Subject: Low arm for loading our machines

We run our own assembly cells and pay for every repair in them. Small parts are still loaded by hand through low openings. We want a low three-axis SCARA arm with a rolling wrist and a gripper to take this over. We expect to fit 300 a year, at no more than €9,000 each without controller and motor drivers, which sit in our cabinets.

The parts weigh up to 0.5 kg and are up to 20 mm wide; they need 25 N of grip. They are picked up and set down as far as 580 mm from the arm's main axis, 305 to 370 mm above the bench, and are turned 90° on edge. The arm must turn 150° to either side. Where we hang our own tooling on the last vertical axis, it must carry 3 kg in all. Nothing may stand more than 180 mm above the arm's own mounting face. Placing should repeat within ±0.05 mm.

Axis speeds: base and elbow 300°/s, last vertical axis 720°/s, roll 360°/s, height 50 mm/s. Supply is 24 V DC, 320 W for these axes.

The bench has M6 holes every 50 mm; keep within 380 × 380 mm on it, cables apart. Some arms will go straight onto machine tables with four M8 on a 110 mm square. Tools must fit a face to ISO 9409-1-31.5-4-M5. Two people lift the unit in, so 26 kg at most.

The halls are dry, with dust and some oil film, and the cells are fenced. One fitter should be able to change any motor and restore its zero within an hour, without measuring tools. If a control fault drives the base joint to its end at full speed and full load, we want to replace a cheap wearing part, not a gearbox or cables.

## Design

## What the part asks of the joints

I call the vertical axes J1 (base), J2 (elbow) and J3 (wrist). Links of 230 and 180 mm put J3 at 410 mm, and the pads sit 237 mm beyond it, so they reach 647 mm. At the required 580 mm, with the hand pointing outward, the elbow is still bent 67°.

Hand and part overhang J3 by 0.26 kg m and 0.047 kg m² (estimates). The controller therefore holds J3's axis, and the pads about it, to 1000 mm/s and 3 m/s² along their path. The other load case is a J1 runaway at 300°/s with 3 kg straight out.

## Getting height without getting tall

| Choice | Option | Result |
|---|---|---|
| 65 mm of height | Quill at J3 | A 50 mm guide on a link 70 high, plus the stroke, reaches 185 mm: over the limit |
| | **Lift under the arm** | Adds no height above the mounting face |
| J1 motor | Upright under its gear | 43 mm of table plus 62 mm of motor is 105 mm; only 90 mm is there |
| | **Lying flat** | Needs a right-angle stage |
| J1 reduction | One spur stage | 36 to 1 on 19 teeth of module 0.8 needs a 547 mm gear |
| | **Face gear, then spur ring** | 5 × 7.1 = 35.5 to 1 round a 62 mm bore |

Strain wave gears round such bores would serve J1 to J3 too, but three large sets per arm work against the price. I keep one small set for the roll, where 50 to 1 has to fit within 60 mm across.

J2 hangs upside down under link 1, with its motor in the link's slot; the top is at 135 mm. J3 faces up from link 2, with its motor below. The gripper's cable arches highest, to about 160 mm.

## Torque, axis by axis

| Axis | Needed | Motor × ratio | Rated / peak |
|---|---|---|---|
| J1 | 1.13 kg m² × 7.3 rad/s² = 8.3 N m | 1 × 35.5 | 12 / 24 N m |
| J2 | 0.22 kg m² × 16.7 rad/s² = 3.7 N m | 0.3 × 36 | 4.5 / 8.5 N m |
| J3 | 1.56 from J2's move + 0.6 own + 0.2 drag = 2.4 N m | 0.19 × 30 | 2.4 / 3.5 N m |
| Roll | 0.5 kg held 100 mm off axis = 0.5 N m | 0.095 × 50 | 1.8 / 3.3 N m |
| Lift | about 154 N of weight | rack unit, 20 to 1 | 600 N |

Inertias are estimates. J3 needs the long 28 mm motor, and even so has no margin at its rating.

The lift brake holds 0.6 N m × 20 / 18 mm = 667 N. The gripper's 25 N holds 2 × 0.4 × 25 = 20 N by friction, against 5.1 N for the part at 3 m/s² sideways. That is dry: at 0.1 on oily pads it holds only 5 N, so the grip must be tested with oiled parts, and the pads grooved if they slip.

## Taking out backlash

Each table is a crossed roller bearing whose outer ring carries both the next piece of the arm and a ring gear. A coil spring pushes the pinion's bearing into mesh, and a disc spring lifts the face wheel into the pinion cut on the motor shaft. J1's mesh spring gives 64 N. Each spur pair is lapped in its case instead of having its flanks ground, which needs no gear grinding machine.

## Links

Link 1 is 355 × 130 × 20 mm and link 2 is 270 × 90 × 11 mm. Where link 2 has its 42 mm slot and two M4 holes side by side, the hand's 17.7 N at 224 mm gives 4.0 N m on an 807 mm³ section, or 5 MPa. Stiffness matters more than strength here.

## A stop for a runaway J1

The runaway brings 1.13 / 2 × 5.24² = 15.5 J, and the motor pushing on adds 24 N m × 0.2 rad = 4.8 J. A rigid stop would turn this into a shock on links, bearings and gears. A ring of rubber on a pin has too little room, because only 13.6 mm lie between 170° and 180° on the stop's 78 mm radius.

So the stroke lies in a flat buffer under link 1. A steel slide meets a blade on the base at 170.8° and squeezes a polyurethane block by up to 15.5 mm. The first 15 mm take 2.56 kN × 15 mm / 2 = 19 J, plus about 5 J of friction. The block is the wearing part, and it changes by removing one cover.

## Lift and bench

One preloaded size 25 rail guides a ram under the mounting plate, and a bought rack unit drives it. Its 75 mm stroke puts the gripper's axis 299 to 374 mm above the bench. Rubber pads catch the ram 2 mm beyond each end. The bench plate uses holes on 150 × 300 mm.

## Materials and processes at 300 a year

| Pieces | Material | Process and what it asks |
|---|---|---|
| Base housing | A356 | Cast, then milled; 1.5° draft, rounded corners |
| Links, cases, bracket, motor block, fingers, pedestal, clip bar | 6061-T6 | Milled; inside corners to suit the cutter, no tooling to pay off |
| Roll housing, adapter, gripper plate, pillars | 6061-T6 | Turned, then drilled |
| Output flange, roll coupling | Stainless 303 | Turned |
| Ring gears | 42CrMo4 | Turned, hobbed, teeth induction-hardened |
| Pinion shafts | 16MnCr5 | Hobbed, case-hardened, journals ground |
| Stop block, buffer slide | 42CrMo4 | Milled |
| Pedestal covers | DC01 | Folded sheet; 0.8 mm play at one leg |
| Pads | NBR | Cut from sheet; stands the oil film |
| Buffer block; its end plates | TPU; S235 | Sawn from strip and flat bar |
| Cable sleeve | Acetal | Turned |
| Mesh springs | Spring steel | Coiled |

Bought: motors with absolute encoders, table bearings, face wheels, strain wave set, gripper, rail and rack unit. J1 and the lift use the same motor, so the store needs one spare fewer.

## Cables through three turning joints

Four cables rise through J1's 62 mm bore, three pass J2's 33 mm and two pass J3 in an acetal sleeve. They lie in loops at least 500, 410 and 370 mm long between fixings. J1's 170° over 500 mm is 340° a metre, within the 360° of torsion cable.

## Building and repairing it

The pedestal is built first and its lift run through the stroke before the rack is tightened. Its deck has 0.3 mm of play a side on its screws, so these are tightened with a 4 mm pin through the deck in the ram; otherwise the two holes for the lift's zero may not line up. Each table is meshed, lapped and greased on its own case. The arm's four cables are laid in their clip, whose bar is screwed under the base's legs before the base goes on; then the links are joined, and the wrist and the rest of the cabling follow. J2's motor lifts off with its gear case. The others come off by their own four screws, the roll motor after its coupling's set screw. A loose 4 mm pin sets the zero of all five axes. For the roll it goes from behind through the drop plate into the roll bearing's turning ring, beside the motor block. For the lift it goes in from the side, through the far cover and the deck into the ram.

## Check against the brief

- **Working radius 580 mm:** met, 647 mm.
- **Heights 305 to 370 mm:** met, 299 to 374 mm.
- **Turn 150° each way; part on edge:** met, 170°, or 152° with the longer buffer, and 150° of roll.
- **Parts 20 mm wide, 25 N:** met, jaws open 25 mm.
- **0.5 kg part, 3 kg in all:** J1 and J2 meet it, with 8.3 of 12 and 3.7 of 4.5 N m. J3 isn't shown: 2.4 of 2.4 N m rests on estimates, so its load and heating over a cycle have to be worked out with the hand weighed.
- **180 mm height:** met at about 160 mm with the roll at zero; the cable arch at full roll is to be tested.
- **Axis speeds:** the drives are geared for them, but missed with the hand fitted. The 1000 mm/s limit leaves J1 140°/s at full stretch and J3 about 240°/s. It leaves J2, roll and lift theirs. But full speed turns the motors of J1 and J2 at about 1800 rpm, the roll's at 3000 and J3's at 3600, where steppers give far less than at rest: their torque curves at 24 V have to be checked. Do you need full speed with the hand on? J3 then takes a larger motor and gears, which J2 and J1 must carry. With a part it must still turn slower than 720°/s, where 0.5 × 0.237 × 12.6² = 19 N would pull on a grip that holds 20.
- **±0.05 mm:** to be tested.
- **320 W:** met, 12.05 A × 24 V = 289 W.
- **Bench area:** met, 337 × 340 mm.
- **M6 grid, M8 square, ISO tool face:** met. Screwed to the mounting plate, the cable clip inside the base would need an M5 thread in a machine table too, so it sits on a bar under the base's legs.
- **26 kg:** not shown. The pieces drawn come to about 24 kg; cables, bellows and longer buffer come on top. All have to be summed, and the 3 kg bench plate lightened if they pass 26.
- **Dust and oil film:** not shown. The tables have lip seals, but the lift's rail lies open through the deck until the bellows is in, and the makers must confirm motors and gripper.
- **Motor change and zero in an hour:** to be tested. For J1 to J3 a new motor also brings a pinion that has not been lapped to the old face wheel; if such a pair runs rough, both must be made interchangeable. Roll and lift would miss this without pin holes of their own. The pin goes in 8 + 4 + 4 = 16 mm for the roll, through drop plate and gap into the ring, and 1.5 + 12 + 1.5 + 6 = 21 mm for the lift, through cover, deck and gap into the ram.
- **Runaway:** missed by these sums. The buffer takes 24 J against 20.3 J, but only with its friction. It sends about 250 N m through the single lift carriage and the ram's top joint. There four M6 hold about 110 N m by friction and two dowels must take the rest. It also brakes J1 at up to 250 / 1.13 = 221 rad/s². For 3 kg at J3 that asks 3 × 0.41 × 221 × 0.18 = 49 N m of the elbow, whose motor gives 8.5, so the elbow swings on and its gears are at risk. J1 itself runs on to about 181°, which twists its cables 362° a metre, just past their 360°. As 150° a side is enough, a buffer of even force must brake J1 from 152° to 178° instead: (15.5 + 24 × 0.45) J / 0.45 rad = 58 N m, and 356° a metre. J1 then slows at (58 − 24) / 1.13 = 30 rad/s². With the hand and part, 17.7 N or 1.8 kg, straight out, that still asks 30 × (0.22 + 0.23 × (1.8 × 0.18 + 0.26)) = 11 N m of the elbow, whose motor gives 8.5, and 30 × (0.047 + 0.41 × 0.26) = 4.6 N m of J3, whose motor gives 3.5. Both swing on, though far less than with the short buffer. If J1's motor cuts out on the way it is 18 and 8 N m, and a crash test must show that the gears of both stand this. Room for the buffer has to be worked out.
- **€9,000:** not costed. Stepper motors, face gears, lapped teeth and untooled plates serve it, but quotes for 300 a year have to be added up.

Still open: J2, J3 and the roll have no hard stops, and a tightly folded arm can reach its own base. The controller must prevent both, but in a control fault it can't, so stops for these axes have to be worked out. At the lift's lower end only 13 mm remain under one screw tip, so it may run only behind the fence. Fitters also run it inside that fence, so a folding bellows must close the gap between deck and mounting plate. It has to fold from 102 to 23 mm outside the foot screws' tips, and its folds and fixing have to be worked out. J1's gear case and motor still come down to about 35 mm above the deck and 68 mm above the lift's motor, so with a fitter inside, the lift may move only while he holds a switch.

The model that follows doesn't have the bellows and the longer buffer yet. I won't release it for building until both are in it, the open points above are settled, and you have answered on the speeds.

design.py (build123d, millimetres) builds the pieces and their assembly, and ends with product, the parts list, where each made piece names the folder of its shop programs. Its other words: bodies: what moves as one, the first standing still; joins: how the copies of a body hold; joints: a tree, each at 0 in the pose drawn; stops: copies that meet at the end of a range; couples: gears, screws, belts and cables; cables: drawn only; order: each copy with the way it comes from, and how far; show: about six seconds of the product at work; stands: false if it is held, hung or bolted down; mounted: what a wall, door or bench holds; yearly: how many are made in a year; spec: the ratings, loads, sizes and flows of such a product; drives: what moves each axis; tools: tool points with their payload. Part 1 of 5:

FILE: design.py
"""Low-profile three-axis SCARA arm with roll wrist and gripper, on a lifting pedestal."""
import math
from functools import cache

from build123d import *


UP = (Align.CENTER, Align.CENTER, Align.MIN)
DOWN = (Align.CENTER, Align.CENTER, Align.MAX)
CUT = Mode.SUBTRACT
FLIP = Rot(0, 180, 0)
LEAD = 0.3  # lead-in chamfer of seats and spigots
EDGE = 0.5  # chamfer of edges that a hand or cable meets

# Metric screws (ISO 261, ISO 273, ISO 4762, ISO 10642)
PITCH = {2: 0.4, 2.5: 0.45, 3: 0.5, 4: 0.7, 5: 0.8, 6: 1, 8: 1.25}
CLEAR = {2: 2.4, 2.5: 2.9, 3: 3.4, 4: 4.5, 5: 5.5, 6: 6.6, 8: 9}
HEAD = {2: 3.8, 2.5: 4.5, 3: 5.5, 4: 7, 5: 8.5, 6: 10, 8: 13}
SINK = {2: 4.4, 2.5: 5, 3: 6.2, 4: 7.5, 5: 10, 6: 11, 8: 14}
KEY = {2: 1.5, 2.5: 2, 3: 2.5, 4: 3, 5: 4, 6: 5, 8: 6}
CONE = 2.24  # countersunk head, in thread diameters
BUTTON = {3: 5.7, 4: 7.6, 5: 9.5, 8: 14}  # heads of ISO 7380
WASHER = {4: (4.3, 9, 0.8), 5: (5.3, 10, 1), 8: (8.4, 16, 1.6)}  # ISO 7089: bore, outside, thickness
# Ball bearings: bore, outside, width, inner ring's shoulder
BALL = {6901: (12, 24, 6, 15.8), 698: (8, 19, 6, 11.5), 688: (8, 16, 5, 10.6), 696: (6, 15, 5, 8.9), 695: (5, 13, 4, 7.6), 624: (4, 13, 5, 6.9)}
# Disc springs for ball bearings, by the bearing's outside: outside, bore, thickness, free height, newtons at three quarters of their travel
DISC = {19: (18.8, 10.2, 0.35, 0.7, 51), 13: (12.8, 7.2, 0.25, 0.5, 29)}

# Skeleton; heights count from the underside of the base
BASE_HEIGHT = 250  # above the bench plate
LINK1_L, LINK2_L = 230, 180
LINK1_Z, LINK1_T = 90, 20
LINK2_TOP, LINK2_T = 70, 11
BRACKET_Z = 90
ROLL_Z = 40
HOME = 180  # the straight arm points away from the J1 motor
POSE_J1, POSE_J2, POSE_J3 = -64, 118, -53.5
RANGE_J1, RANGE_J2 = 170, 140
RANGE_J3, RANGE_ROLL = 110, 150
LIFT_DOWN, LIFT_UP = 3, 76  # to the rubber stops; the controller's stroke of 75 ends 2 short of each. The lower leaves 23 under the mounting plate, so the lift runs only behind the fence


class LARGE_PLUG:
    """Keyed one-cable connector of the 60 and 42 motors."""
    long, wide, high = 24, 26, 12
    foot, cheek = 3, 4
    shroud = (12, 18, 7)
    nose_d, nose, clamp = 10, 2.5, 20
    cable = 7.5


class SMALL_PLUG:
    """Keyed connector of the 28 motors and the gripper."""
    long, wide, high = 12, 12, 7
    foot, cheek = 0.5, 0
    shroud = (7, 8, 3)
    nose_d, nose, clamp = 6.6, 3, 0
    cable = 6


class M60:
    """Closed-loop stepper, 60 frame, 1 N m."""
    name, side, corner = "Motor 60", 60, 2
    pitch, screw, grip, screw_l, relief = 50, 4, 8, 14, 5
    pilot, pilot_h = 36, 1.5
    front, stack, rear, cover = 8, 20, 20, 14
    cover_step, cover_edge, cover_screw, cover_screw_l = 0, 1.2, 2.5, 16
    shaft, shaft_l = 10, 22.5
    module, teeth, teeth_l = 0.5, 16, 7  # the pinion is cut on the shaft
    rotor, yoke, end_turn, bearing = 34, 51, 4, (22, 6)
    plug, plug_at = LARGE_PLUG, 49
    grams, torque = 880, 1


class M42:
    """Closed-loop stepper, 42 frame, 0.3 N m."""
    name, side, corner = "Motor 42", 42, 4.5
    pitch, screw, grip, screw_l, relief = 31, 3, 50, 55, 3.5
    pilot, pilot_h = 22, 2
    front, stack, rear, cover = 10, 21, 21, 22
    cover_step, cover_edge, cover_screw, cover_screw_l = 1.5, 0.8, 2, 25
    shaft, shaft_l = 7, 12
    module, teeth, teeth_l = 0.35, 15, 4.5  # the pinion is cut on the shaft
    rotor, yoke, end_turn, bearing = 22, 36, 4, (17, 5)
    plug, plug_at = LARGE_PLUG, 63
    grams, torque = 400, 0.3


class M28:
    """Closed-loop stepper, 28 frame, 0.095 N m."""
    name, side, corner = "Motor 28", 28, 1.5
    pitch, screw, grip, screw_l, relief = 23, 2.5, 25, 30, 2.6
    pilot, pilot_h = 22, 1.5
    front, stack, rear, cover = 5, 14, 8, 14
    cover_step, cover_edge, cover_screw = 0, 1.5, 0
    shaft, shaft_l, teeth = 5, 15, 0  # the frame's usual shaft, with a flat
    rotor, yoke, end_turn, bearing = 15, 25, 2.5, (11, 4)
    plug, plug_at = SMALL_PLUG, 23
    grams, torque = 130, 0.095


class M28L(M28):
    """The same frame with the long stack, 0.19 N m."""
    name, stack, grip, screw_l, plug_at = "Motor 28L", 34, 45, 50, 43
    shaft, shaft_l, bearing = 6, 10.5, (12, 4)
    module, teeth, teeth_l = 0.3, 14, 4.5  # the pinion is cut on the shaft; its teeth run 1 or more past the wheel's at both ends
    grams, torque = 220, 0.19


# The hollow rotary tables. Origin on the output face, the pinion on +x; depths count from that face into the case.
OUT_SCREW_ANGLE, OUT_DOWEL_ANGLE, GEAR_SCREW_ANGLE, CASE_SCREW_ANGLE = 30, 60, 15, 30
RING_STEP = 0.5  # the inner ring stands back from the output face
RING_GAP = 0.5  # between the lands of a bearing's two rings
BACKLASH = 0.06  # in modules, on each wheel of the bought units
# Both meshes of each table are sprung until both flanks bear, so their teeth are drawn without backlash.
FACE_SHIFT = 0.5  # in modules: profile shift of the motors' pinions
MESH_SET = 0.3  # play of the inner ring on its pilot: the table is pushed up until the pinion floats, then clamped
MESH_FLOAT = 0.1  # the pinion bearing's seat is so much longer toward the table; a coil spring pushes it that way, against the face wheel's thrust that tips the shaft back, and takes up the teeth's run-out
END_FLOAT = 0.1  # over the pinion bearing: a disc spring under the tail bearing lifts the face wheel into the motor's pinion
SHIM = 0.2  # on the disc spring; it is chosen from 0.1 to 0.3 to leave that spring a quarter of its travel, at whose end it is the back stop
PRESS = 0.02  # wheels on their shafts
JOURNAL, SEAT = 0.006, 0.01  # k5 in the ball bearings and H7 round them: only the turning ring is tight
PIN_TIGHT, PIN_TIGHT_HARD = 0.02, 0.01  # the hole that keeps a dowel is so much under size, in aluminium and in hard steel
PIN_SLIP, PIN_SLOT = 0.02, 0.6  # the hole that goes over a dowel is so much over size; a slot is so much longer than wide
LIP = 0.15  # squeeze of a seal's lip, as a share of its section
PLAY, HUB_PLAY, FINE_PLAY = 0.04, 0.02, 0.01  # spigots in their seats: ordinary ones, the ring gears', and those that centre the strain wave gear


class J1:
    bore, table_d, rim = 62, 114, 15
    out_pcd, out_screw, out_screw_l, out_depth = 104, 5, 20, 9
    dowel, dowel_l, dowel_in = 5, 16, 8
    seal_d, seal_h = 120, 4
    bearing_h, ring_to, race_d, roller, groove = 24, 24, 87, 5, 0
    pilot_d, pilot_h, boss_d, cavity_d, floor, back = 66, 3, 84, 116, 39, 43
    case_pcd, case_screw, case_screw_l, case_seat, under = 74, 4, 30, 46, 55
    module, teeth, pinion_teeth, teeth_at, face = 0.8, 135, 19, 25.5, 8
    gear_bore, hub_d, hub_in, gear_pcd, gear_screw, gear_screw_l = 88, 104, 2, 96, 3, 16
    near, far, far_at, seat_d = 6901, 698, 72, 10
    wheel_d, wheel_t, wheel_hub, hub_at, wheel_teeth = 47, 4.5, 15, 58, 80
    well_d, spigot_h = 49, 0
    spring_at, spring_screw, spring_screw_l, wire, coil_d, coils, squeeze = 38.5, 6, 6, 0.95, 4.75, 9, 3.8  # 64 N
    motor, motor_at, motor_z, side = M60, 41.5, 58.5, (0, -1, 0)
    box_bottom, nose_w, nose_to = 88.5, 54, 31.5
    flange_t, ears, ear_t, ear_screw, ear_screw_l = 7, [(14.5, 32), (28.5, 32)], 5, 5, 12
    pin_at, pin_d, pin_l, root = (21.5, 32), 4, 10, 4.2
    tail_l = motor_at - flange_t - 4  # from the pinion to the pocket for the motor's flange
    rim_taps, rim_tap, rim_tap_at, rim_tap_depth = (-97, -83), 2.5, 7, 4  # in the table's rim, for a sensor flag


class J2:
    bore, table_d, rim = 33, 70, 8
    out_pcd, out_screw, out_screw_l, out_depth = 63, 4, 12, 7.5
    dowel, dowel_l, dowel_in = 4, 10, 6
    seal_d, seal_h = 77, 3
    bearing_h, ring_to, race_d, roller, groove = 14, 19, 51, 2.5, 0
    pilot_d, pilot_h, boss_d, cavity_d, floor, back = 36, 2, 53, 75.5, 25, 30
    case_pcd, case_screw, case_screw_l, case_seat, under = 44, 4, 12, 25.8, 30
    module, teeth, pinion_teeth, teeth_at, face = 0.5, 144, 20, 15, 6
    gear_bore, hub_d, hub_in, gear_pcd, gear_screw, gear_screw_l = 54.5, 67, 1.5, 60.5, 2.5, 12
    near, far, far_at, seat_d = 698, 695, 54, 6.5
    wheel_d, wheel_t, wheel_hub, hub_at, wheel_teeth = 31, 3, 10.5, 44, 75
    well_d, spigot_h = 32, 2
    spring_at, spring_screw, spring_screw_l, wire, coil_d, coils, squeeze = 26, 5, 4, 0.7, 3.9, 3.5, 1.5  # 32 N
    motor, motor_at, motor_z, side = M42, 24, 44, (0, 1, 0)
    box_bottom, nose_w, nose_to, flute_r = 65, 36, -1, 4.5
    flange_t, ears, ear_t, ear_screw, ear_screw_l = 5, [(-7, 24.5), (13, 24.5)], 5, 3, 10
    square, corner_r, flange_at, body_d = 85, 6, 20, 82
    fix_pitch, fix_screw, fix_screw_l = 70, 5, 20
    pin_at, pin_d, pin_l, root = (30, 39), 4, 12, 3.2
    tail_l, tail_w, boss, boss_at = 18.5, 57, 24, 11.5


class J3:
    bore, table_d, rim = 20, 50, 4
    out_pcd, out_screw, out_screw_l, out_depth = 42, 3, 8, 6.5
    dowel, dowel_l, dowel_in = 3, 8, 4.5
    seal_d, seal_h = 55, 2.5
    bearing_h, ring_to, race_d, roller, groove = 11, 15, 33, 2, 2.5
    pilot_d, pilot_h, boss_d, cavity_d, floor, back = 23, 1.5, 35, 53, 19.5, 24
    case_pcd, case_screw, case_screw_l, case_seat, under = 28, 2.5, 10, 21.3, 24
    module, teeth, pinion_teeth, teeth_at, face = 0.5, 102, 17, 12, 4.5
    gear_bore, hub_d, hub_in, gear_pcd, gear_screw, gear_screw_l = 36, 47, 1, 42, 2, 10
    near, far, far_at, seat_d = 696, 624, 47.5, 5
    wheel_d, wheel_t, wheel_hub, hub_at, wheel_teeth = 25, 2.2, 9, 39, 70
    well_d, spigot_h = 26, 1.5
    spring_at, spring_screw, spring_screw_l, wire, coil_d, coils, squeeze = 21, 4, 4, 0.6, 3, 5.5, 1.5  # 26 N
    motor, motor_at, motor_z, side = M28L, 20, 41, (0, 1, 0)
    box_bottom, nose_w, nose_to = 55, 30, 0
    flange_t, ears, ear_t, ear_screw, ear_screw_l = 0, [(13.5, 8)], 0, 2.5, 10
    square, corner_r, flange_at, body_d, body_flats, flute_r = 60, 4.5, 19, 64, 58, 4.5
    fix_pitch, fix_screw, fix_screw_l = 50, 4, 12
    tail_l, tail_w, boss, boss_at = 17, 41, 18, 9
    rib_w, rib_at = 8, 17.5  # on the tail, over the mesh spring


for T in (J1, J2, J3):
    T.centres = T.module * (T.teeth + T.pinion_teeth) / 2
    T.face_module, T.face_teeth = T.motor.module, T.motor.teeth
    T.first_ratio = T.wheel_teeth / T.face_teeth
    T.ratio = T.teeth / T.pinion_teeth * T.first_ratio
    T.ring_step, T.race_at = RING_STEP, T.bearing_h / 2
    T.near_at = T.back - BALL[T.near][2]  # the bearing beside the pinion lies flush with the case's back
    T.near_seat, T.seat_at = BALL[T.near][1] + SEAT, T.near_at - END_FLOAT
    T.pinion_at = T.teeth_at - 0.5  # the pinion's teeth run on to that bearing
    T.pinion_room = T.module * (T.pinion_teeth + 2) + 1.5
    T.roof = T.pinion_at - 0.7
    T.wheel_in = T.face_module * T.wheel_teeth / 2  # the face wheel's teeth run from this radius to its rim, and look toward the table
    T.wheel_at, T.wheel_root = [T.motor_z + T.face_module * (T.face_teeth / 2 + FACE_SHIFT + k) for k in (-1, 1.2)]
    T.web = round(T.wheel_root + 0.5, 1)
    T.well_to = T.web + T.wheel_t + 0.7
    T.far_to = T.far_at + BALL[T.far][2]
    T.disc = DISC[BALL[T.far][1]]
    T.disc_to = T.far_to + SHIM + round(T.disc[2] + (T.disc[3] - T.disc[2]) / 4, 2)
    T.spring_l = T.tail_l - T.spring_screw_l - BALL[T.near][1] / 2  # fitted, with its set screw flush
    T.ear_spots = [(x, s * y) for x, y in T.ears for s in (1, -1)]
J1.pins, J2.pins = [[(T.pin_at[0], s * T.pin_at[1]) for s in (1, -1)] for T in (J1, J2)]
NECK_R, BOSS_ROOT, HUB_ROOT = 3.2, 4.2, 0.6  # inside corners that the cutter leaves
SEAT_FLAT = 0.5  # depth of the flats that carry torque
J3_PIPE_D = 25  # the inner ring's lip round the cable bore

# Base housing
BASE_SIDE, BASE_CORNER_R, BASE_DRAFT = 130, 8, 1.5
BASE_TOP = LINK1_Z - J1.rim
BASE_FACE, BASE_FLUTE_R, BASE_BLEND = 72, 10, 3  # flat between the corner bevels
FOOT_H, FOOT_PITCH, FOOT_SCREW, SPOT_D, SPOT_DEPTH = 12, 110, 8, 16, 0.5
FOOT_PINS, FOOT_PIN, FOOT_PIN_L = [(-36, 56), (36, -56)], 5, 10
WINDOW_W, WINDOW_H = 56, LINK1_Z - J1.under
LEG_ROOM_D = 98
SHELF_END, SHELF_W, SHELF_TOP, SHELF_BEVEL = 111, 76, 68, 8
SHELF_Z = LINK1_Z - J1.back
BOX_GAP = 1  # round the J1 gear case
HOME_PIN, HOME_AT, HOME_DEPTH = 4, (56, -35), 6  # the home pin passes through link 1 here, into a slot in the housing's rim
# J1's stop: the head of the buffer's slide meets the block's blade 170.8 degrees each way from home.
STOP_X, STOP_W, STOP_L, STOP_FOOT, STOP_BLADE, STOP_H = 78, 16, 52, 5, 6, 17
STOP_PITCH, STOP_SCREW, STOP_SCREW_L = 40, 5, 16
STOP_DOWEL_PITCH, STOP_DOWEL, STOP_DOWEL_L = 20, 6, 12
STOP_PIN, STOP_PIN_L, STOP_PIN_IN = 8, 20, 16.5  # pressed to its hole's floor in link 1, it takes the blow from the buffer's case


class BUFFER:
    """J1's buffer under link 1, for full speed with full load; x counts from the J1 axis and z down from the link.
    Its block stands between two plates in one window through case, slide and cover, so the slide squeezes it either way. It moves only in a crash."""
    wide, long, thick, preload = 32, 45, 10, 0.6  # the polyurethane block as fitted; it is cut longer by the preload
    plate_l, plate_t, plate_h, window_w, corner_r = 36, 3, 12, 41, 2.2  # the window leaves the block room to bulge
    head_d, neck_w, rail_w, rail_l, back_w, bar_w, slide_t = 19, 12, 10, 86, 5, 8, 7  # the slide
    stroke, side_play, play = 15.5, 0.1, 0.15  # each way until the neck meets a post; a side in the guide, and over and under the slide
    case_from, case_w, floor, pocket, cover_r = 67, 62, 4, 2.5, 88  # the cover keeps outside the blade's circle
    post_x, wall_t, wall_l, ear_from, ear_w = (85, 93), 9, 82, 131, 102  # two posts and a wall guide the slide
    case_screw, case_screw_l, case_spots = 4, 12, [(x, s * y) for x, y in ((73, 24), (138, 45)) for s in (1, -1)]
    cover_screw, cover_screw_l, cover_pitch = 3, 10, 52


BUFFER.slide_from = BUFFER.post_x[1] + BUFFER.side_play
BUFFER.slide_to = BUFFER.slide_from + BUFFER.rail_w + BUFFER.window_w + BUFFER.back_w
BUFFER.wall_x = (BUFFER.slide_to + BUFFER.side_play, BUFFER.slide_to + BUFFER.side_play + BUFFER.wall_t)
BUFFER.x, BUFFER.window_l = BUFFER.slide_from + BUFFER.rail_w + BUFFER.window_w / 2, BUFFER.long + 2 * BUFFER.plate_t
BUFFER.case_h = BUFFER.floor + BUFFER.slide_t + 2 * BUFFER.play
BUFFER.cover_spots = [(sum(x) / 2, s * BUFFER.cover_pitch / 2) for x in (BUFFER.post_x, BUFFER.wall_x) for s in (1, -1)]
BUFFER.case_thread = BUFFER.case_screw_l - BUFFER.floor + 1.5 * PITCH[BUFFER.case_screw]
BUFFER.cover_thread = BUFFER.cover_screw_l - BUFFER.floor + 2 * PITCH[BUFFER.cover_screw]

# Link 1
LINK1_W, LINK1_EDGE, LINK1_MOUTH, LINK1_SINK = 130, 1, 3, 6
LINK1_END = LINK1_L - 5  # centre of the round end at the elbow
SLOT1_FROM, SLOT1_W, SLOT1_R = 87, 59, 4.5
PLUG_WINDOW = (62, 117, 29.5, 50)  # x from, to; y from, to
LINK1_TAPS = [(x, y) for x in (50, 100, 150, 200) for y in (-57, 57)]
TIE_TAP, TIE_TAP_DEPTH, TIE_SCREW_L = 4, 8, 10  # one length of screw for the cable fixings of both links
ELBOW_PIN_AT = 48  # the home pin passes through both links here
KNOCK_OUT_D = 3  # to drive out the J2 case's dowels
J2_POCKET = LINK2_TOP + J2.back - LINK1_Z

# Link 2
LINK2_W, LINK2_EDGE, LINK2_SINK = 90, 0.8, 4.5
SLOT2_FROM, SLOT2_W, SLOT2_R = 59, 42, 3.5
LINK2_TAPS = [(x, y) for x in (50, 100, 150) for y in (-35, 35)] + [(138, 30)]
LINK2_MOUTH = 2
J3_POCKET = LINK2_TOP - (BRACKET_Z - J3.back)
SLEEVE_D, SLEEVE_BORE, COLLAR_D, COLLAR_T, COLLAR_ROOM = 19.5, 16.5, 22.5, 1.5, (23, 1.7)  # liner of the J3 bore
SLEEVE_L = BRACKET_Z - 1 - (LINK2_TOP - LINK2_T)
COLLAR_AT = LINK2_T - J3_POCKET - COLLAR_ROOM[1]

# Wrist bracket
BRACKET_W, TOP_T, TOP_L, TOP_MOUTH, TOP_SINK = 58, 6, 78, 2, 3.2
LEAD_SLOT = (55, 62, 12)  # for the roll motor's lead: from, to, width
TOP_TAPS = [(43, 0)]
WRIST_PIN_AT = 35  # the home pin passes through the top plate and link 2 here
DROP_T, DROP_H, REBATE = 8, 80, 0.5
DROP_ROW, DROP_SINK, DROP_SCREW_L = [-22.5, -7.5, 7.5, 22.5], 3.2, 12


class ROLL:
    """Roll drive; z counts forward from the drop plate's front face."""
    table_d, neck, neck_d, bearing_h = 60, 4, 46, 12
    bore, pilot_d, pilot_h, groove, ring_step, ring_to = 23, 26, 1.5, 0, 2, bearing_h
    race_d, race_at, roller = 45.5, 5, 2
    case_pcd, case_screw, case_screw_l, case_sink = 40, 2.5, 12, 3.2
    out_pcd, out_screw, out_screw_l, out_depth, out_sink = 54, 2.5, 8, 6.5, 2.7
    dowel, dowel_l, dowel_in = 3, 6, 3.5
    spigot_d, spigot_out, cup_room, spline_seat, ratio = 33, 1.5, 21.6, -3, 50
    flange_t, adapter_t, plate_t, pad_t, pad = 6, 5, 5, 5, 40
    hub_d, flange_pilot_h = 21, 1.5
    rim_r, rim_angle, rim_screw, rim_screw_l, rim_sink = 26.5, 17, 2.5, 6, 2.7
    centre_d, centre_h, adapter_bore, seam = 45, 2.5, 12, 0.2
    block, block_l, block_r, block_pitch, block_screw_l, block_sink, block_window, window_at = 40, 20, 4, 32, 20, 5.5, (7, 26, 4), -17
    coupling_d, coupling_at, coupling_l, set_screw, set_screw_at, flat, flat_l = 10.5, -24, 13.9, 2.5, -18.5, 0.3, 3
    ball, ball_at, coupling_room, key_way, motor_play = 688, -16, 13.5, 3, 0.2
    home_at, home_depth = (24.9, 9.1), 4  # the home pin passes through the drop plate here, into the drum's rear face


ROLL.flange_at = ROLL.neck + ROLL.bearing_h
ROLL.adapter_at = ROLL.flange_at + ROLL.flange_t
ROLL.plate_at = ROLL.adapter_at + ROLL.adapter_t
ROLL.motor_at = -DROP_T - ROLL.block_l
ROLL.case_seat = ROLL.flange_at + DROP_T - ROLL.case_sink
# Tool face to ISO 9409-1-31.5-4-M5: boss 40 h8, bore 20 H7, four M5 and a pin hole 5 H7
ISO_BOSS, ISO_BOSS_H, ISO_BORE, ISO_DEPTH = 40, 3, 20, 4.5
ISO_PCD, ISO_SCREW, ISO_THREAD, ISO_PIN, ISO_PIN_DEPTH, ISO_PIN_L = 31.5, 5, 7, 5, 6, 10
ROLL.tool_at = ROLL.adapter_at + ISO_BOSS_H
ROLL.centre_at = ROLL.plate_at + ROLL.centre_h


class WAVE:
    """Strain wave component set, size 8."""
    od, width, pcd, screw, length, pitch_d = 30, 4, 25.5, 2, 22.1, 20.32
    boss, boss_t, bore, boss_pcd, hub_out, hub, shaft = 12.5, 1.7, 5, 9, 3.1, 8.3, 3


WAVE.cup = WAVE.length - WAVE.width - WAVE.hub_out


class GRIP:
    """Electric gripper, in the roll drive's coordinates: x across, y up."""
    side, corner, case_l, plate_t, cover_l = 46, 3, 51, 6, 12
    screw_pitch, screw, screw_l, sink, pilot, pilot_h = 30, 3, 10, 3.2, 16, 1.5
    pads, pad_y, pad_w, holes = (58, 84), 17, 10, (63, 72, 81)
    cover_screws, cover_screw, cover_screw_l, notch_r, notch_depth = [(-19.5, 19.5), (19.5, -19.5)], 2, 14, 2.5, 2
    hank, hank_at = (44, 30), 69  # the gripper's own lead, coiled under the ties
    room_d, shaft, module, teeth, ratio, rack_l, rack_t, rack_back = 27, 3, 0.5, 32, 5, 29, 7, 16
    slot_x, slider, tab_x, tab_h, tab_out = (1, 20), (-4, 9.5), (10, 18), 8, 12
    close, open, plug_at, plug_up = 5, 7.5, 80, 2.5


GRIP.at = ROLL.plate_at + ROLL.plate_t + ROLL.pad_t
GRIP.plate_at = GRIP.at + GRIP.case_l
GRIP.cover_at = GRIP.plate_at + GRIP.plate_t
GRIP.front = GRIP.cover_at + GRIP.cover_l

# Fingers; z counts from the finger's heel
FINGER_AT = GRIP.front + 5
FINGER_L, FINGER_H, BAR_W, BAR_T, BAR_ROOT_T = 52, 20, 11, 4, 4.75
BLOCK_X, BLOCK_L, WEB_X, WEB_L, FINGER_R = (6, 18), 12, 8, 20, 3
FINGER_SCREW_AT = (14, 3.5)
PAD_L, PAD_T = 24, 1

# Pedestal with its lift
PLATE_T, PLATE_GAP, PLATE_EDGE = 10, 26, 0.8
BOX_X, BOX_W, COVER_T, COVER_R, SEAM = (-102, 90), 156, 1.5, 3, 0.5
COVER_PLAY, COVER_HOLE = 0.8, 4  # each cover seats on its back and one leg; the other leg's play takes both coats and the bends' scatter; holes for M3
DECK_X, DECK_W = (BOX_X[0] + COVER_T, BOX_X[1] - COVER_T - COVER_PLAY), BOX_W - 2 * COVER_T
DECK_TOP, DECK_T = -PLATE_T - PLATE_GAP, 10
SOLE_T, PLINTH_T, SOLE_R = 6, 14, 8
SOLE_X, SOLE_PITCH, SOLE_SCREW, SOLE_SCREW_L = (-68, 56), 250, 6, 14
SOLE_SCREWS = [(x, y) for x in SOLE_X for y in (-SOLE_PITCH / 2, SOLE_PITCH / 2)]
BENCH_X, BENCH_W, BENCH_T, BENCH_R = (-172, 160), 340, 10, 5
BENCH_GRID = 50  # of the bench's M6 holes
BENCH_HOLES = [(sum(BENCH_X) / 2 + i * BENCH_GRID, k * BENCH_GRID) for i in (-1.5, 1.5) for k in (-3, 3)]
PLINTH_TOP = SOLE_T + PLINTH_T - BASE_HEIGHT
COLUMN_L = DECK_TOP - DECK_T - PLINTH_TOP
COVER_SCREW_Y, COVER_SCREW_Z = 31, (DECK_TOP - DECK_T / 2, PLINTH_TOP - 4)
COVER_SCREW_X = 78  # in the covers' backs
DECK_HOLES = [(-55, 54, 20), (-36, 31, 20), (0, 0, 28)]
PILLARS, PILLAR_D, COLUMN_SCREW, COLUMN_SINK = [(-70, 0), (50, -64)], 16, 6, 6.2
SPINE_X, SPINE_Y, SPINE_T, SPINE_SCREWS = (-50, 65), 14, 12, (-12.5, 27.5)
GUIDE_T, GUIDE_SCREW_Y, GUIDE_SCREW_Z = 12, 62, (-205, -138, -66)  # the plate that holds the carriage
RAM_T, RAM_Y, RAM_SHOULDER, RAM_ROOM = 45, (29, 63), 3, 1.5
RAM_SCREWS, RAM_PINS, RAM_PIN, RAM_PIN_L = [(x, y) for x in (-13, 18) for y in (36, 56)], [(2.5, 36), (2.5, 56)], 5, 10
LIFT_PIN_X, LIFT_PIN_MOUTH = 0, 6  # the home pin passes through the far cover's wider hole and the deck's edge here, into the ram
# The lift's stops: at 50 mm/s rotor and load hold 0.06 J. With the motor's full 1.1 kN behind that, a pad gives 0.9 at 2.4 kN, which is 120 MPa in the bar.
BAR_Z, BAR_H, BAR_SCREWS, BAR_SCREW_L = -233, 12, [(-13, 38), (-13, 54)], 25  # the stop bar under the ram; it sinks into a pocket of the plinth
STOP_PAD, STOP_PAD_T, STOP_PAD_AT, LOW_PAD_AT = (24, 20), 4, (-36, 39), (0, 46)
LIFT_STOP_W, LIFT_STOP_H, LIFT_STOP_T, LIFT_STOP_SCREW, LIFT_STOP_SCREW_L, LIFT_STOP_SINK, LIFT_STOP_PITCH = 28, 40, 24, 8, 25, 10, 20  # the block on the spine
LIFT_STOP_Z, BAR_ROOM_Z = BAR_Z + BAR_H + LIFT_UP + STOP_PAD_T, BAR_Z - LIFT_DOWN - STOP_PAD_T
RACK_SCREW, RACK_THREAD, RACK_HOLE, RACK_SINK, RACK_WASHER = 8, 16, 10, (18, 6), WASHER[8]  # the rack floats here until it has been run in
EARTH_SCREW_AT = (-56, -4)  # free for the cell's bonding lead


class RAIL:
    """Profile rail 25 with one preloaded carriage."""
    length, wide, high, waist, pitch, screw, screw_l, hole, head, sink = 200, 23, 22, 16.6, 60, 6, 25, 7, 11, 9
    top, gap, carriage_w, carriage_l, block_l, screw_pitch, thread = 40, 5.5, 48, 84, 58, 35, 8
    z, carriage_z = -120, -92  # their middles


RAIL.x, RAIL.y = SPINE_X[1] - RAIL.top, SPINE_Y + SPINE_T + RAIL.carriage_w / 2  # the carriage's side lies against the spine


class LIFT:
    """Rack and pinion unit, about the rack's axis at the motor's height."""
    y, z, motor_at = -24, -99, 103
    case_x, flange_x, flange_h, flange_t, screws = (-30, 35), (-30, 45), 90, 5, [(x, z) for x in (-20, 35) for z in (-37.5, 37.5)]
    module, teeth, ratio, rack, rack_l = 1.5, 24, 20, 16, 190
    room_d, brake, disc, disc_d, plug_at = 48, (2.5, 27.5), (6, 9), 40, 97  # the brake counts from the motor's flange


# Cable ties
TIE_W, TIE_T, TIE_HEAD = 2.5, 1, (5, 4.7, 3.6)
MOUNT_X, MOUNT_W, MOUNT_T, SADDLE_H = (-10.5, 3.5), 11, 1.5, 4.5  # about its saddle
MOUNT_SCREW, MOUNT_SCREW_L, MOUNT_SCREW_X = 3, 6, -6.5  # under the cables
LINK_TIE_AT, WRIST_TIE_AT = (137, 45), (24, 0)
LINK_MOUNT_TAP, WRIST_MOUNT_TAP = [(x + MOUNT_SCREW_X, y) for x, y in (LINK_TIE_AT, WRIST_TIE_AT)]  # the wrist's lies toward the bore, so the home pin's hole stays open
LINK_BUNDLE, WRIST_BUNDLE = 12.6, 11.7  # each tie is drawn 0.3 tighter than its three or two cables
GRIP_TIE_RISE, CABLE_PAD, CABLE_PAD_T = 10.6, (12, 6), 5  # the gripper's rear tie squeezes its cable by 0.4 on a rubber pad
ELBOW_TIE_AT = LINK2_TAPS[0]  # a tie with a screw eye, under link 2
EYE_BUNDLE = LINK_BUNDLE  # diameter of the bundle that it is drawn round
EYE_W = 3.6  # strap width
EYE_T = 1.2  # strap thickness
EYE_HEAD_L = 6.4  # head length, along the strap
EYE_HEAD_W = 8.8  # width over all, across the head or its screw eye
EYE_HEAD_H = 4.6  # head height, outward from the bundle
EYE_HOLE = 4.4  # screw hole in the eye
EYE_EYE_T = 1.8  # thickness of the eye
EYE_REACH, EYE_RISE = EYE_BUNDLE / 2 + EYE_HEAD_H + EYE_HOLE, (EYE_BUNDLE + EYE_T + EYE_HEAD_L) / 2  # from the screw's seat to the bundle
LEAD_TIE_AT, LEAD_BUNDLE = (61, 0, 99), 6.5
# Each cable lies in a bend on the bench, which is its slack for the lift, and ends in the plug for its driver
DRIVER_PLUG, DRIVER_PLUG_X, BENCH_BEND = (14, 22, 10), 170, 30
LANES = [(x, -490 + 15 * k) for k, x in enumerate((-30, -10, 10, 30, 60, 98, 114))]  # x toward the robot, y toward the plug


class BASE_CLIP:
    """Rubber-lined steel P-clip 15 on a bar under the base's legs, inside the side window; its four cables need 15.5."""
    d, wide, band, liner, bend, hole, reach, end = 15, 12, 0.8, 1.5, 1.5, 5.3, 14.5, 20.5
    liner_w, liner_run, liner_arc = 14.4, 6.7, 293
    at, turn, screw, screw_l = (4, -46), 180, 5, 12
    bar, bar_gap, bar_play, bar_r = (76, 10, 10), 0.2, 0.1, 3.2  # length, width and height of its top; the gap keeps it off the face under the base
    bar_screw, bar_screw_l, bar_thread, bar_screws = 3, 16, 8, [(s * 33.5, -46) for s in (1, -1)]


class LINK_CLIP:
    """Nylon P-clip 7 on link 1, for the J2 motor's cable of 7.5."""
    d, wide, band, liner, bend, hole, reach, end = 7, 10, 1.2, 0, 1, 4.4, 11.5, 16.5
    at, turn, screw, screw_l = (70, 30), -90, TIE_TAP, TIE_SCREW_L


for C in (BASE_CLIP, LINK_CLIP):
    C.axis_z, C.legs_h = C.d / 2 + C.liner + C.band, 2 * C.band + 0.2
    C.screw_at = (C.at[0] + C.reach * round(math.cos(math.radians(C.turn))), C.at[1] + C.reach * round(math.sin(math.radians(C.turn))))


# ---------------------------------------------------------------- features
def ring_of(pcd, count, start=0):
    return [(pcd / 2 * math.cos(math.radians(start + k * 360 / count)), pcd / 2 * math.sin(math.radians(start + k * 360 / count))) for k in range(count)]


def square_of(pitch):
    return [(x * pitch / 2, y * pitch / 2) for x, y in ((1, 1), (-1, 1), (-1, -1), (1, -1))]


def moved(spots, x=0, y=0):
    return [(a + x, b + y) for a, b in spots]


def from_above(spots, z):
    return [Pos(x, y, z) for x, y in spots]


def from_below(spots, z):
    return [Pos(x, y, z) * Rot(180, 0, 0) for x, y in spots]


def facing(points, normal):
    return [Plane(point, z_dir=normal).location for point in points]


def drill(places, d, depth):
    with Locations(*places):
        Cylinder(d / 2, depth, align=DOWN, mode=CUT)


def core_depth(m, depth):
    return depth + 2 * PITCH[m]


def tap(places, m, depth):
    """Blind thread, with the tap drill two pitches deeper."""
    drill(places, m, depth)
    drill(places, m - PITCH[m], core_depth(m, depth))


def counterbore(places, m, through, sink):
    drill(places, CLEAR[m], through)
    drill(places, SINK[m], sink)


def countersink(places, m, through):
    drill(places, CLEAR[m], through)
    with Locations(*places):
        Cone(0, CONE * m / 2, CONE * m / 2, align=DOWN, mode=CUT)


def break_mouths(places, d):
    with Locations(*places):
        Cone(d / 2, d / 2 + LEAD, LEAD, align=DOWN, mode=CUT)


def turn(points, mode=Mode.ADD, x=0, z=0):
    """Revolves (radius, height) points about an upright axis through x."""
    with BuildSketch(Plane.XZ) as section:
        with BuildLine():
            Polyline(*[(x + r, z + h) for r, h in points], close=True)
        make_face()
    revolve(section.sketch, Axis((x, 0, 0), (0, 0, 1)), mode=mode)


def hole_profile(d, low, high, below=LEAD, above=LEAD):
    r = d / 2
    return [(0, low), (r + below, low), *([(r, low + below)] if below else []), *([(r, high - above)] if above else []), (r + above, high), (0, high)]


def ring_profile(bore, d, low, high, c=LEAD):
    a, b = bore / 2, d / 2
    return [(a + c, low), (b - c, low), (b, low + c), (b, high - c), (b - c, high), (a + c, high), (a, high - c), (a, low + c)]


def raise_(sketch, low, high, mode=Mode.ADD):
    extrude(Pos(0, 0, low) * sketch, amount=high - low, dir=(0, 0, 1), mode=mode)


def block(x, y, z, mode=Mode.ADD):
    with Locations((sum(x) / 2, sum(y) / 2, sum(z) / 2)):
        Box(x[1] - x[0], y[1] - y[0], z[1] - z[0], mode=mode)


def rectangle(x, y, r=0):
    with BuildSketch() as outline:
        with Locations((sum(x) / 2, sum(y) / 2)):
            RectangleRounded(x[1] - x[0], y[1] - y[0], r) if r else Rectangle(x[1] - x[0], y[1] - y[0])
    return outline.sketch


def both(width):
    return (-width / 2, width / 2)


def corners(sketch, spots):
    return [v for v in sketch.vertices() if any(math.dist((v.X, v.Y), p) < 0.01 for p in spots)]


def rims(part, *heights):
    return [e for f in part.faces().filter_by(Plane.XY) if any(abs(f.center().Z - z) < 1e-4 for z in heights) for e in f.outer_wire().edges()]


def window_rim(part, side):
    """The edges of the longest opening in a plate's lowest (0) or highest (-1) face."""
    return max(part.faces().sort_by(Axis.Z)[side].inner_wires(), key=lambda w: w.length).edges()


def slot_outline(at, width, angle=0):
    with BuildSketch() as slot:
        with Locations(at):
            SlotCenterToCenter(PIN_SLOT, width, rotation=angle)
    return slot.sketch


def dowel_slot(spots, d):
    (x0, y0), (x1, y1) = spots
    return slot_outline(spots[1], d + PIN_SLIP, math.degrees(math.atan2(y1 - y0, x1 - x0)))


def dowel_seats(part, spots, d, z, depth):
    """The loose side of two dowels, from z upward (downward if the depth is negative): a hole, and a slot along their line for the error in their pitch."""
    with BuildSketch() as seats:
        with Locations(spots[0]):
            Circle((d + PIN_SLIP) / 2)
        add(dowel_slot(spots, d))
    raise_(seats.sketch, *sorted((z, z + depth)), CUT)
    chamfer([e for e in part.edges(Select.LAST) if abs(e.center().Z - z) < 1e-4], LEAD)


def half_tooth(module, teeth, r, backlash, shift):
    """Half the angle that an involute tooth of 20 degrees takes up at a radius."""
    pressure = math.radians(20)
    lean = math.acos(min(1, module * teeth / 2 * math.cos(pressure) / r))
    return (math.pi / 2 + 2 * shift * math.tan(pressure) - backlash) / teeth + math.tan(pressure) - pressure - math.tan(lean) + lean


@cache
def gear_outline(module, teeth, backlash=BACKLASH, shift=0):
    """Involute spur teeth of 20 degrees, one of them on +x."""
    pitch_r = module * teeth / 2
    base_r, root_r, tip_r = pitch_r * math.cos(math.radians(20)), pitch_r + (shift - 1.25) * module, pitch_r + (shift + 1) * module
    half = lambda r: half_tooth(module, teeth, r, backlash, shift)
    spot = lambda r, a: (r * math.cos(a), r * math.sin(a))
    low, step, edges = max(base_r, root_r), 2 * math.pi / teeth, []
    for a in (k * step for k in range(teeth)):
        for s in (-1, 1):
            edges.append(Edge.make_three_point_arc(*(spot(r, a + s * half(r)) for r in (low, (low + tip_r) / 2, tip_r))))
            if low > root_r:
                edges.append(Edge.make_line(spot(root_r, a + s * half(low)), spot(low, a + s * half(low))))
        edges.append(Edge.make_three_point_arc(*(spot(tip_r, a + s * half(tip_r)) for s in (-1, 0, 1))))
        edges.append(Edge.make_three_point_arc(spot(root_r, a + half(low)), spot(root_r, a + step / 2), spot(root_r, a + step - half(low))))
    return Sketch([Face(Wire(edges))])


def rack_gaps(module, pitch_x, start, end):
    """Tooth gaps of a rack along y whose teeth point to -x, one gap on y = 0."""
    step, slope = math.pi * module, math.tan(math.radians(20))
    half = step / 4 + BACKLASH * module / 2
    with BuildSketch() as gaps:
        with Locations(*[(pitch_x, k * step) for k in range(math.ceil(start / step), math.floor(end / step) + 1)]):
            Polygon((-module, -half - module * slope), (1.25 * module, -half + 1.25 * module * slope), (1.25 * module, half - 1.25 * module * slope), (-module, half + module * slope), align=None)
    return gaps.sketch


def d_shape(d):
    with BuildSketch() as outline:
        Circle(d / 2)
        with Locations((d - SEAT_FLAT, 0)):
            Rectangle(d, d, mode=CUT)
    return outline.sketch


# ---------------------------------------------------------------- standard parts
def key_socket(z, across, depth):
    with BuildSketch() as socket:
        RegularPolygon(across / 2, 6, major_radius=False)
    raise_(socket.sketch, z - depth, z, CUT)


def shank(m, length):
    return [(0, -length), (m / 2 - 0.6 * PITCH[m], -length), (m / 2, 0.6 * PITCH[m] - length)]


@cache
def make_cap_screw(m, length):
    with BuildPart() as screw:
        turn([*shank(m, length), (m / 2, 0), (HEAD[m] / 2, 0), (HEAD[m] / 2, 0.9 * m), (HEAD[m] / 2 - 0.08 * m, m), (0, m)])
        key_socket(m, KEY[m], 0.55 * m)
    return screw.part


@cache
def make_countersunk_screw(m, length):
    with BuildPart() as screw:
        turn([*shank(m, length), (m / 2, (1 - CONE) * m / 2), (CONE * m / 2, 0), (0, 0)])
        key_socket(0, 0.6 * m, 0.44 * m)
    return screw.part


@cache
def make_button_screw(m, length):
    with BuildPart() as screw:
        turn([*shank(m, length), (m / 2, 0), (BUTTON[m] / 2, 0), (BUTTON[m] / 2, 0.1 * m), (0.72 * m, 0.38 * m), (0.42 * m, 0.55 * m), (0, 0.55 * m)])
        key_socket(0.55 * m, 2 * m / 3, 0.35 * m)
    return screw.part


@cache
def make_pan_screw(m, length):
    with BuildPart() as screw:
        turn([*shank(m, length), (m / 2, 0), (m, 0), (m, 0.35 * m), (0.85 * m, 0.62 * m), (0.55 * m, 0.8 * m), (0, 0.8 * m)])
        with Locations((0, 0, 0.8 * m)):
            with PolarLocations(0, 2, angular_range=180):  # cross recess
                Box(m, 0.25 * m, 0.5 * m, align=DOWN, mode=CUT)
    return screw.part


@cache
def make_washer(bore, d, thickness):
    with BuildPart() as washer:
        Cylinder(d / 2, thickness, align=UP)
        drill(from_below([(0, 0)], 0), bore, thickness)
    return washer.part


@cache
def make_set_screw(m, length):
    with BuildPart() as screw:
        turn([*shank(m, length), (m / 2, 0), (0, 0)])
        key_socket(0, 0.45 * m, 0.39 * length)
    return screw.part


@cache
def make_dowel(d, length):
    with BuildPart() as pin:
        Cylinder(d / 2, length, align=UP)
        chamfer(pin.edges().filter_by(GeomType.CIRCLE), 0.08 * d)
    return pin.part


@cache
def make_ball_inner(number):
    bore, _, width, shoulder = BALL[number]
    with BuildPart() as ring:
        turn(ring_profile(bore, shoulder, 0, width, 0.15))
        turn([(shoulder / 2, width / 2 - 1), (shoulder / 2 - 0.4, width / 2 - 0.6), (shoulder / 2 - 0.4, width / 2 + 0.6), (shoulder / 2, width / 2 + 1)], CUT)  # raceway
    return ring.part


@cache
def make_ball_outer(number):
    """Outer ring, with the balls and shields drawn as one body."""
    _, d, width, shoulder = BALL[number]
    a, b, land = shoulder / 2 + 0.03, d / 2, 0.42 * d
    with BuildPart() as ring:
        turn([(a, 0.3), (land, 0.3), (land, 0), (b, 0), (b, width), (land, width), (land, width - 0.3), (a, width - 0.3),
              (a, width / 2 + 0.99), (a - 0.4, width / 2 + 0.59), (a - 0.4, width / 2 - 0.59), (a, width / 2 - 0.99)])
    return ring.part


@cache
def make_disc_spring(T):
    """At its fitted height; its rim bears through the shim on the tail bearing's outer ring."""
    outside, bore, thickness = T.disc[:3]
    rim, floor = -T.far_to - SHIM, -T.disc_to
    with BuildPart() as spring:
        turn([(bore / 2, floor), (outside / 2, rim - thickness), (outside / 2, rim), (bore / 2, floor + thickness)])
    return spring.part


def out_screws(T):
    return ring_of(T.out_pcd, 6, OUT_SCREW_ANGLE)


def out_dowels(T, way=1):
    return ring_of(T.out_pcd, 2, way * OUT_DOWEL_ANGLE)


def gear_screws(T):
    return ring_of(T.gear_pcd, 6, GEAR_SCREW_ANGLE)


def case_screws(T):
    return ring_of(T.case_pcd, 6, CASE_SCREW_ANGLE)


def gear_thread(T):
    return T.gear_screw_l - (T.teeth_at + T.face - T.bearing_h + T.hub_in) + 2 * PITCH[T.gear_screw]


def case_thread(T):
    return T.case_screw_l - (T.case_seat - T.ring_to) + 2 * PITCH[T.case_screw]


def ring_dowels(T):
    """The roll drum centres its flange, so one dowel clocks it."""
    return out_dowels(T)[:1 if T is ROLL else 2]


def raceway(T, side):
    """The V of the outer (1) or inner (-1) ring, from the output side inward. Every tapped hole stays 1.5 or more off it."""
    r, h, land = T.race_d / 2, T.roller / math.sqrt(2), RING_GAP / 2
    return [(r + side * land, h - land - T.race_at), (r + side * h, -T.race_at), (r + side * land, land - h - T.race_at)]


def rim_places(angles, z):
    return [Rot(0, 0, a) * facing([(J1.table_d / 2, 0, z)], (1, 0, 0))[0] for a in angles]


@cache
def make_table_ring(T):
    """Outer ring of a crossed roller bearing with tapped rings; it is the output table."""
    land, r = (T.race_d + RING_GAP) / 2, T.table_d / 2
    with BuildPart() as ring:
        turn([(land, 0), (r - EDGE, 0), (r, -EDGE), (r, LEAD - T.bearing_h), (r - LEAD, -T.bearing_h), (land, -T.bearing_h), *raceway(T, 1)[::-1]])
        drill(from_above(out_screws(T), 0), T.out_screw, T.out_depth)
        drill(from_above(ring_dowels(T), 0), T.dowel - PIN_TIGHT_HARD, T.dowel_in)
        if T is not ROLL:
            drill(from_below([(0, 0)], -T.bearing_h), T.hub_d, T.hub_in)
            drill(from_below(gear_screws(T), T.hub_in - T.bearing_h), T.gear_screw, gear_thread(T))
        if T is J1:
            drill(rim_places(T.rim_taps, -T.rim_tap_at), T.rim_tap, T.rim_tap_depth)
        if T is ROLL:
            drill(from_below([T.home_at], -T.bearing_h), HOME_PIN, T.home_depth)
    return ring.part

@cache
def make_fixed_ring(T):
    """Inner ring; its threads end short of the raceway, in a foot where the bearing is low."""
    land, top, floor = (T.race_d - RING_GAP) / 2, -T.ring_step, T.pilot_h + 0.2 - T.ring_to
    lip = [(J3_PIPE_D / 2, top), (J3_PIPE_D / 2, top - T.groove)] if T.groove else []
    foot = [(T.boss_d / 2, -T.bearing_h), (T.boss_d / 2, -T.ring_to)] if T.ring_to > T.bearing_h else []
    with BuildPart() as ring:
        turn([(T.bore / 2, top - EDGE), (T.bore / 2 + EDGE, top), *lip, (land, top - T.groove), *raceway(T, -1), (land, -T.bearing_h), *foot,
              (T.pilot_d / 2, -T.ring_to), (T.pilot_d / 2, floor), (T.bore / 2, floor)])
        drill(from_below(case_screws(T), -T.ring_to), T.case_screw, case_thread(T))
    return ring.part


@cache
def make_roller_row(T):
    """The crossed rollers are drawn as one ring of their section."""
    r, h = T.race_d / 2, T.roller / math.sqrt(2) - 0.02
    with BuildPart() as row:
        turn([(r - h, -T.race_at), (r, h - T.race_at), (r + h, -T.race_at), (r, -h - T.race_at)])
    return row.part


def shim_size(T):
    """It keeps the disc spring off the tail bearing's inner ring."""
    return BALL[T.far][1] - 4, BALL[T.far][1] - 0.1, SHIM


@cache
def make_seal(T):
    """Drawn free: the lip reaches into the table, and the back into its seat."""
    r, room, w = T.table_d / 2, (T.seal_d - T.table_d) / 2, T.seal_h
    section = [(0.9, 0), (1.03, 0.1), (1.03, 0.9), (0.9, 1), (0.68, 1), (0.68, 0.32), (0.36, 0.32), (0.36, 0.9), (0.2, 0.9), (-LIP, 0.7), (0.12, 0.3), (0.12, 0)]
    with BuildPart() as seal:
        turn([(r + a * room, -T.rim - b * w) for a, b in section])
    return seal.part


def face_gap(T):
    """The gap on +x of a face wheel. At each radius it is that of a rack which rolls on the pinion, so its flanks lean more toward the rim."""
    base_r, ends = T.wheel_in / T.first_ratio * math.cos(math.radians(20)), (T.wheel_in - 0.1, T.wheel_d / 2 + 0.1)
    with BuildPart() as gap:
        for x in (ends[0], sum(ends) / 2, ends[1]):
            r = x / T.first_ratio
            half, slope = r * half_tooth(T.face_module, T.face_teeth, r, 0, FACE_SHIFT), math.tan(math.acos(base_r / r))
            flank = [(half + (r + T.motor_z - depth) * slope, -depth) for depth in (T.wheel_at - 0.01, T.wheel_root)]
            with BuildSketch(Plane.YZ.offset(x)):
                Polygon(*flank, *[(-y, z) for y, z in flank[::-1]], align=None)
        loft()
    return gap.part


@cache
def make_face_wheel(T):
    """Its teeth are shaped and lapped to their pinion by the gear maker. Both are case-hardened: at peak torque the pinion's roots take up to 340 MPa, its flanks 1250.
    The hub is shut in between the shaft's shoulder and the tail bearing's inner ring."""
    r, hub, nose, back = T.wheel_d / 2, T.wheel_hub / 2, BALL[T.far][3] / 2, T.web + T.wheel_t
    with BuildPart() as wheel:
        turn([(0, -T.hub_at), (hub, -T.hub_at), (hub, -T.web), (T.wheel_in, -T.web), (T.wheel_in, -T.wheel_at), (r, -T.wheel_at), (r, -back),
              (hub, -back), (hub, 0.5 - T.far_at), (nose, 0.5 - T.far_at), (nose, -T.far_at), (0, -T.far_at)])
        raise_(d_shape(T.seat_d), -T.far_at, -T.hub_at, CUT)
        gap = face_gap(T)
        with PolarLocations(0, T.wheel_teeth):
            add(gap, mode=CUT)
    return wheel.part


# ---------------------------------------------------------------- motors: the flange on z = 0, the shaft along +z, the socket on +x
def motor_body(M, start, end, rounded=0, step=0):
    """A length of the motor's frame, with the room for its four screws."""
    with BuildSketch() as frame:
        Rectangle(M.side, M.side - 2 * step)
        fillet(frame.vertices(), rounded) if rounded else chamfer(frame.vertices(), M.corner)
    raise_(frame.sketch, -end, -start)
    if start < M.grip:
        drill(from_above(square_of(M.pitch), -start), CLEAR[M.screw] - 0.2, end - start)
    if end > M.grip:
        with BuildSketch() as reliefs:
            with Locations(*square_of(M.pitch + M.side - 2 * M.relief)):
                RectangleRounded(M.side, M.side, M.relief)
        raise_(reliefs.sketch, -end, -max(start, M.grip), CUT)


def motor_bearings(M):
    return [M.bearing[1] + 0.5 - M.pilot_h, M.front + M.stack + 1 + M.bearing[1]]


def encoder_screws(M):
    """Sunk by their heads' height in the rear face."""
    return from_below(ring_of(0.88 * M.side, 4, 60), 0.8 * M.cover_screw - M.front - M.stack - M.rear - M.cover) if M.cover_screw else []


def coil_room(M, low, high):
    turn([(M.rotor / 2 - 1, low), (M.yoke / 2, low), (M.yoke / 2, high), (M.rotor / 2 - 1, high)], CUT)


@cache
def make_motor_front(M):
    with BuildPart() as cap:
        motor_body(M, 0, M.front, 4 if M is M60 else 0)
        turn([(0, 0), (M.pilot / 2 - PLAY / 2, 0), (M.pilot / 2 - PLAY / 2, M.pilot_h - LEAD), (M.pilot / 2 - LEAD, M.pilot_h), (0, M.pilot_h)])
        coil_room(M, -M.front, M.end_turn + 0.5 - M.front)
        drill(from_below([(0, 0)], -M.front), M.bearing[0], M.front + M.pilot_h - 0.5)
        drill(from_above([(0, 0)], M.pilot_h), M.shaft + 1, 1)
    return cap.part


def stator_slots(rotor, yoke):
    with BuildSketch() as slots:
        Circle(yoke / 2)
        with PolarLocations(yoke / 4, 8):
            Rectangle(yoke / 2 + 1, 0.16 * rotor, mode=CUT)
        Circle(0.55 * rotor, mode=CUT)
        Circle(rotor / 2 + 0.1)
        with PolarLocations(0.53 * rotor, 8, 22.5):
            Rectangle(0.14 * rotor, 0.06 * rotor)
    return slots.sketch


@cache
def make_motor_stator(M):
    with BuildPart() as stator:
        motor_body(M, M.front, M.front + M.stack)
        raise_(stator_slots(M.rotor, M.yoke), -M.front - M.stack, -M.front, CUT)
    return stator.part


@cache
def make_motor_winding(M):
    """Eight coils round the poles, joined by their end turns."""
    inner, outer, pole = 0.56 * M.rotor, 0.46 * M.yoke, 0.16 * M.rotor
    low, high = -M.front - M.stack, -M.front
    with BuildPart() as winding:
        with Locations((0, 0, (low + high) / 2)):
            with PolarLocations((inner + outer) / 2, 8):
                Box(outer - inner, 0.36 * M.rotor, M.stack + 2 * M.end_turn)
                Box(outer - inner, pole, M.stack, mode=CUT)
        turn(ring_profile(2 * inner + 0.4, 2 * outer - 0.4, low - M.end_turn + 0.3, low - 0.5, 0.2))
    return winding.part


@cache
def make_motor_rear(M):
    start = M.front + M.stack
    with BuildPart() as cap:
        motor_body(M, start, start + M.rear)
        coil_room(M, -start - M.end_turn - 0.5, -start)
        drill(from_above([(0, 0)], -start), M.bearing[0], M.bearing[1] + 1)
        drill(from_above([(0, 0)], -start), M.shaft + 1, M.rear)
        if M.cover_screw:
            drill(encoder_screws(M), M.cover_screw, M.cover_screw_l + 1)
    return cap.part


@cache
def make_motor_bearing(M):
    """Drawn as one ring."""
    with BuildPart() as bearing:
        turn(ring_profile(M.shaft + 0.04, M.bearing[0], 0, M.bearing[1], 0.2))
    return bearing.part


@cache
def make_motor_rotor(M):
    """Two pole caps with the magnet between them; their fifty teeth are drawn smooth."""
    r, s, high, low = M.rotor / 2, M.shaft / 2, -M.front - 0.3, -M.front - M.stack + 0.3
    mid, tail = (high + low) / 2, -M.front - M.stack - M.rear - 4
    front, rear = motor_bearings(M)
    with BuildPart() as rotor:
        turn([(0, tail), (s, tail), (s, M.bearing[1] - rear), (s + 0.8, M.bearing[1] - rear), (s + 0.8, low), (r, low), (r, mid - 0.8), (r - 1.5, mid - 0.8), (r - 1.5, mid + 0.8), (r, mid + 0.8),
              (r, high), (s + 0.8, high), (s + 0.8, -front), (s, -front), (s, M.shaft_l), (0, M.shaft_l)])
        if M.teeth:
            full, root = M.shaft_l - M.teeth_l, M.module * (M.teeth / 2 + FACE_SHIFT - 1.25) - 0.05
            turn([(s, M.pilot_h + 0.5), (root, full), (root, M.shaft_l), (s, M.shaft_l)], CUT)  # with the hob's run-out
            raise_(gear_outline(M.module, M.teeth, 0, FACE_SHIFT), M.pilot_h + 0.5, M.shaft_l)
            turn([(root + M.module, M.shaft_l), (s + 1, M.shaft_l), (s + 1, M.shaft_l - (s + 1 - root - M.module) / 2)], CUT)  # lead-in for the sprung wheel
        else:
            block((s - SEAT_FLAT, M.shaft), both(M.shaft), (M.pilot_h + 0.5, M.shaft_l), CUT)
    return rotor.part


def encoder_wheels(M):
    return ring_of(M.shaft + 0.22 * M.side + 0.2, 3, 60)


@cache
def make_encoder_gears(M):
    """Plate with the three magnet wheels that count the turns, drawn as one piece."""
    z = -M.front - M.stack - M.rear
    with BuildPart() as gears:
        turn(ring_profile(M.shaft + 1, 0.74 * M.side, z - 1.5, z, 0.2))
        with Locations(*from_above(encoder_wheels(M), z - 1.5)):
            Cylinder(0.11 * M.side, 2.5, align=DOWN)
            Cylinder(0.05 * M.side, 4, align=DOWN)
    return gears.part


@cache
def make_encoder_board(M):
    z = -M.front - M.stack - M.rear - 7
    with BuildPart() as board:
        with Locations((0, 0, z)):
            Cylinder(0.38 * M.side, 1.2, align=DOWN)
        with Locations(*from_above([(0, 0), *encoder_wheels(M)], z)):
            Box(3, 3, 1, align=UP)  # magnetic sensors
    return board.part


@cache
def make_encoder_cover(M):
    start = M.front + M.stack + M.rear
    with BuildPart() as cover:
        motor_body(M, start, start + M.cover, step=M.cover_step)
        chamfer(rims(cover, -start - M.cover), M.cover_edge)
        drill(from_above([(0, 0)], -start), 0.76 * M.side, 8.2)
        drill(from_above([(0, 0)], -start), 0.7 * M.side, M.cover - 2)
        drill(from_below([(0, 0)], -start - M.cover), 0.72 * M.side, 0.4)
        if M.cover_screw:
            drill(encoder_screws(M), M.cover_screw + 0.2, M.cover)
            drill([p * FLIP for p in encoder_screws(M)], 2 * M.cover_screw + 0.4, M.cover_screw)
    return cover.part


def keyed_shroud(P, grip=0):
    with BuildSketch() as shroud:
        Rectangle(P.shroud[0] - grip, P.shroud[1] - grip)
        chamfer(shroud.vertices().group_by(Axis.Y)[-1], P.shroud[0] / 5)
    return shroud.sketch


@cache
def make_socket(P):
    """It stands on z = 0; the cable leaves along x."""
    with BuildPart() as socket:
        Box(P.long - 2, P.wide + 2 * P.cheek, P.foot, align=UP)
        raise_(keyed_shroud(P), P.foot, P.foot + P.shroud[2])
        if P.cheek:
            with GridLocations(0, P.wide + P.cheek + 0.4, 1, 2):  # cheeks of the locking lever
                Box(P.long - 8, P.cheek - 0.4, P.foot + 0.7 * P.high, align=UP)
            with Locations(Location((0, 0, P.foot + 4), (90, 0, 0))):
                with Locations(*[(0, 0, s * (P.wide / 2 + P.cheek + 1)) for s in (1, -1)]):
                    Cylinder(2.5, 2)
    return socket.part


@cache
def make_plug(P):
    with BuildPart() as plug:
        raise_(rectangle(both(P.long), both(P.wide), P.high / 5), P.foot, P.foot + P.high)
        chamfer(rims(plug, P.foot + P.high), P.high / 10)
        with Locations(Location((P.long / 2 - 2, 0, P.foot + P.high / 2), (0, 90, 0))):
            Cylinder(P.nose_d / 2, P.nose + 2, align=UP)
        if P.clamp:  # the cable's clamp, with its two screws
            with Locations((P.long / 2 + P.nose / 2, 0, P.foot + P.high / 2)):
                Box(P.nose, P.clamp, P.nose_d / 2)
                with GridLocations(0, (P.clamp + P.nose_d) / 2, 1, 2):
                    Cylinder(P.nose / 2 - 0.2, P.nose_d / 2 - 1, align=UP)
        raise_(keyed_shroud(P, PLAY), P.foot, P.foot + P.shroud[2], CUT)
    return plug.part


@cache
def make_driver_plug():
    """It lies on z = 0; the cable comes in along -y."""
    wide, long, high = DRIVER_PLUG
    with BuildPart() as plug:
        raise_(rectangle(both(wide), (-long, 0), 1), 0, high)
        with BuildSketch(Plane.XZ.offset(long)):
            with Locations((0, high / 2)):
                Rectangle(wide - 3, high - 3)
        extrude(amount=-7, mode=CUT)
        block(both(3), (-long, -6), (high, high + 1.5))  # key
    return plug.part


# ---------------------------------------------------------------- the tables' own pieces
def floating_seat(T):
    """The pinion bearing fits it across the mesh, and floats toward the table."""
    with BuildSketch() as seat:
        with Locations((T.centres, 0)):
            SlotCenterToCenter(MESH_FLOAT, T.near_seat)
    return seat.sketch


def spring_way(T, z=0):
    return facing([(T.centres + T.tail_l, 0, z - T.spring_at)], (1, 0, 0))
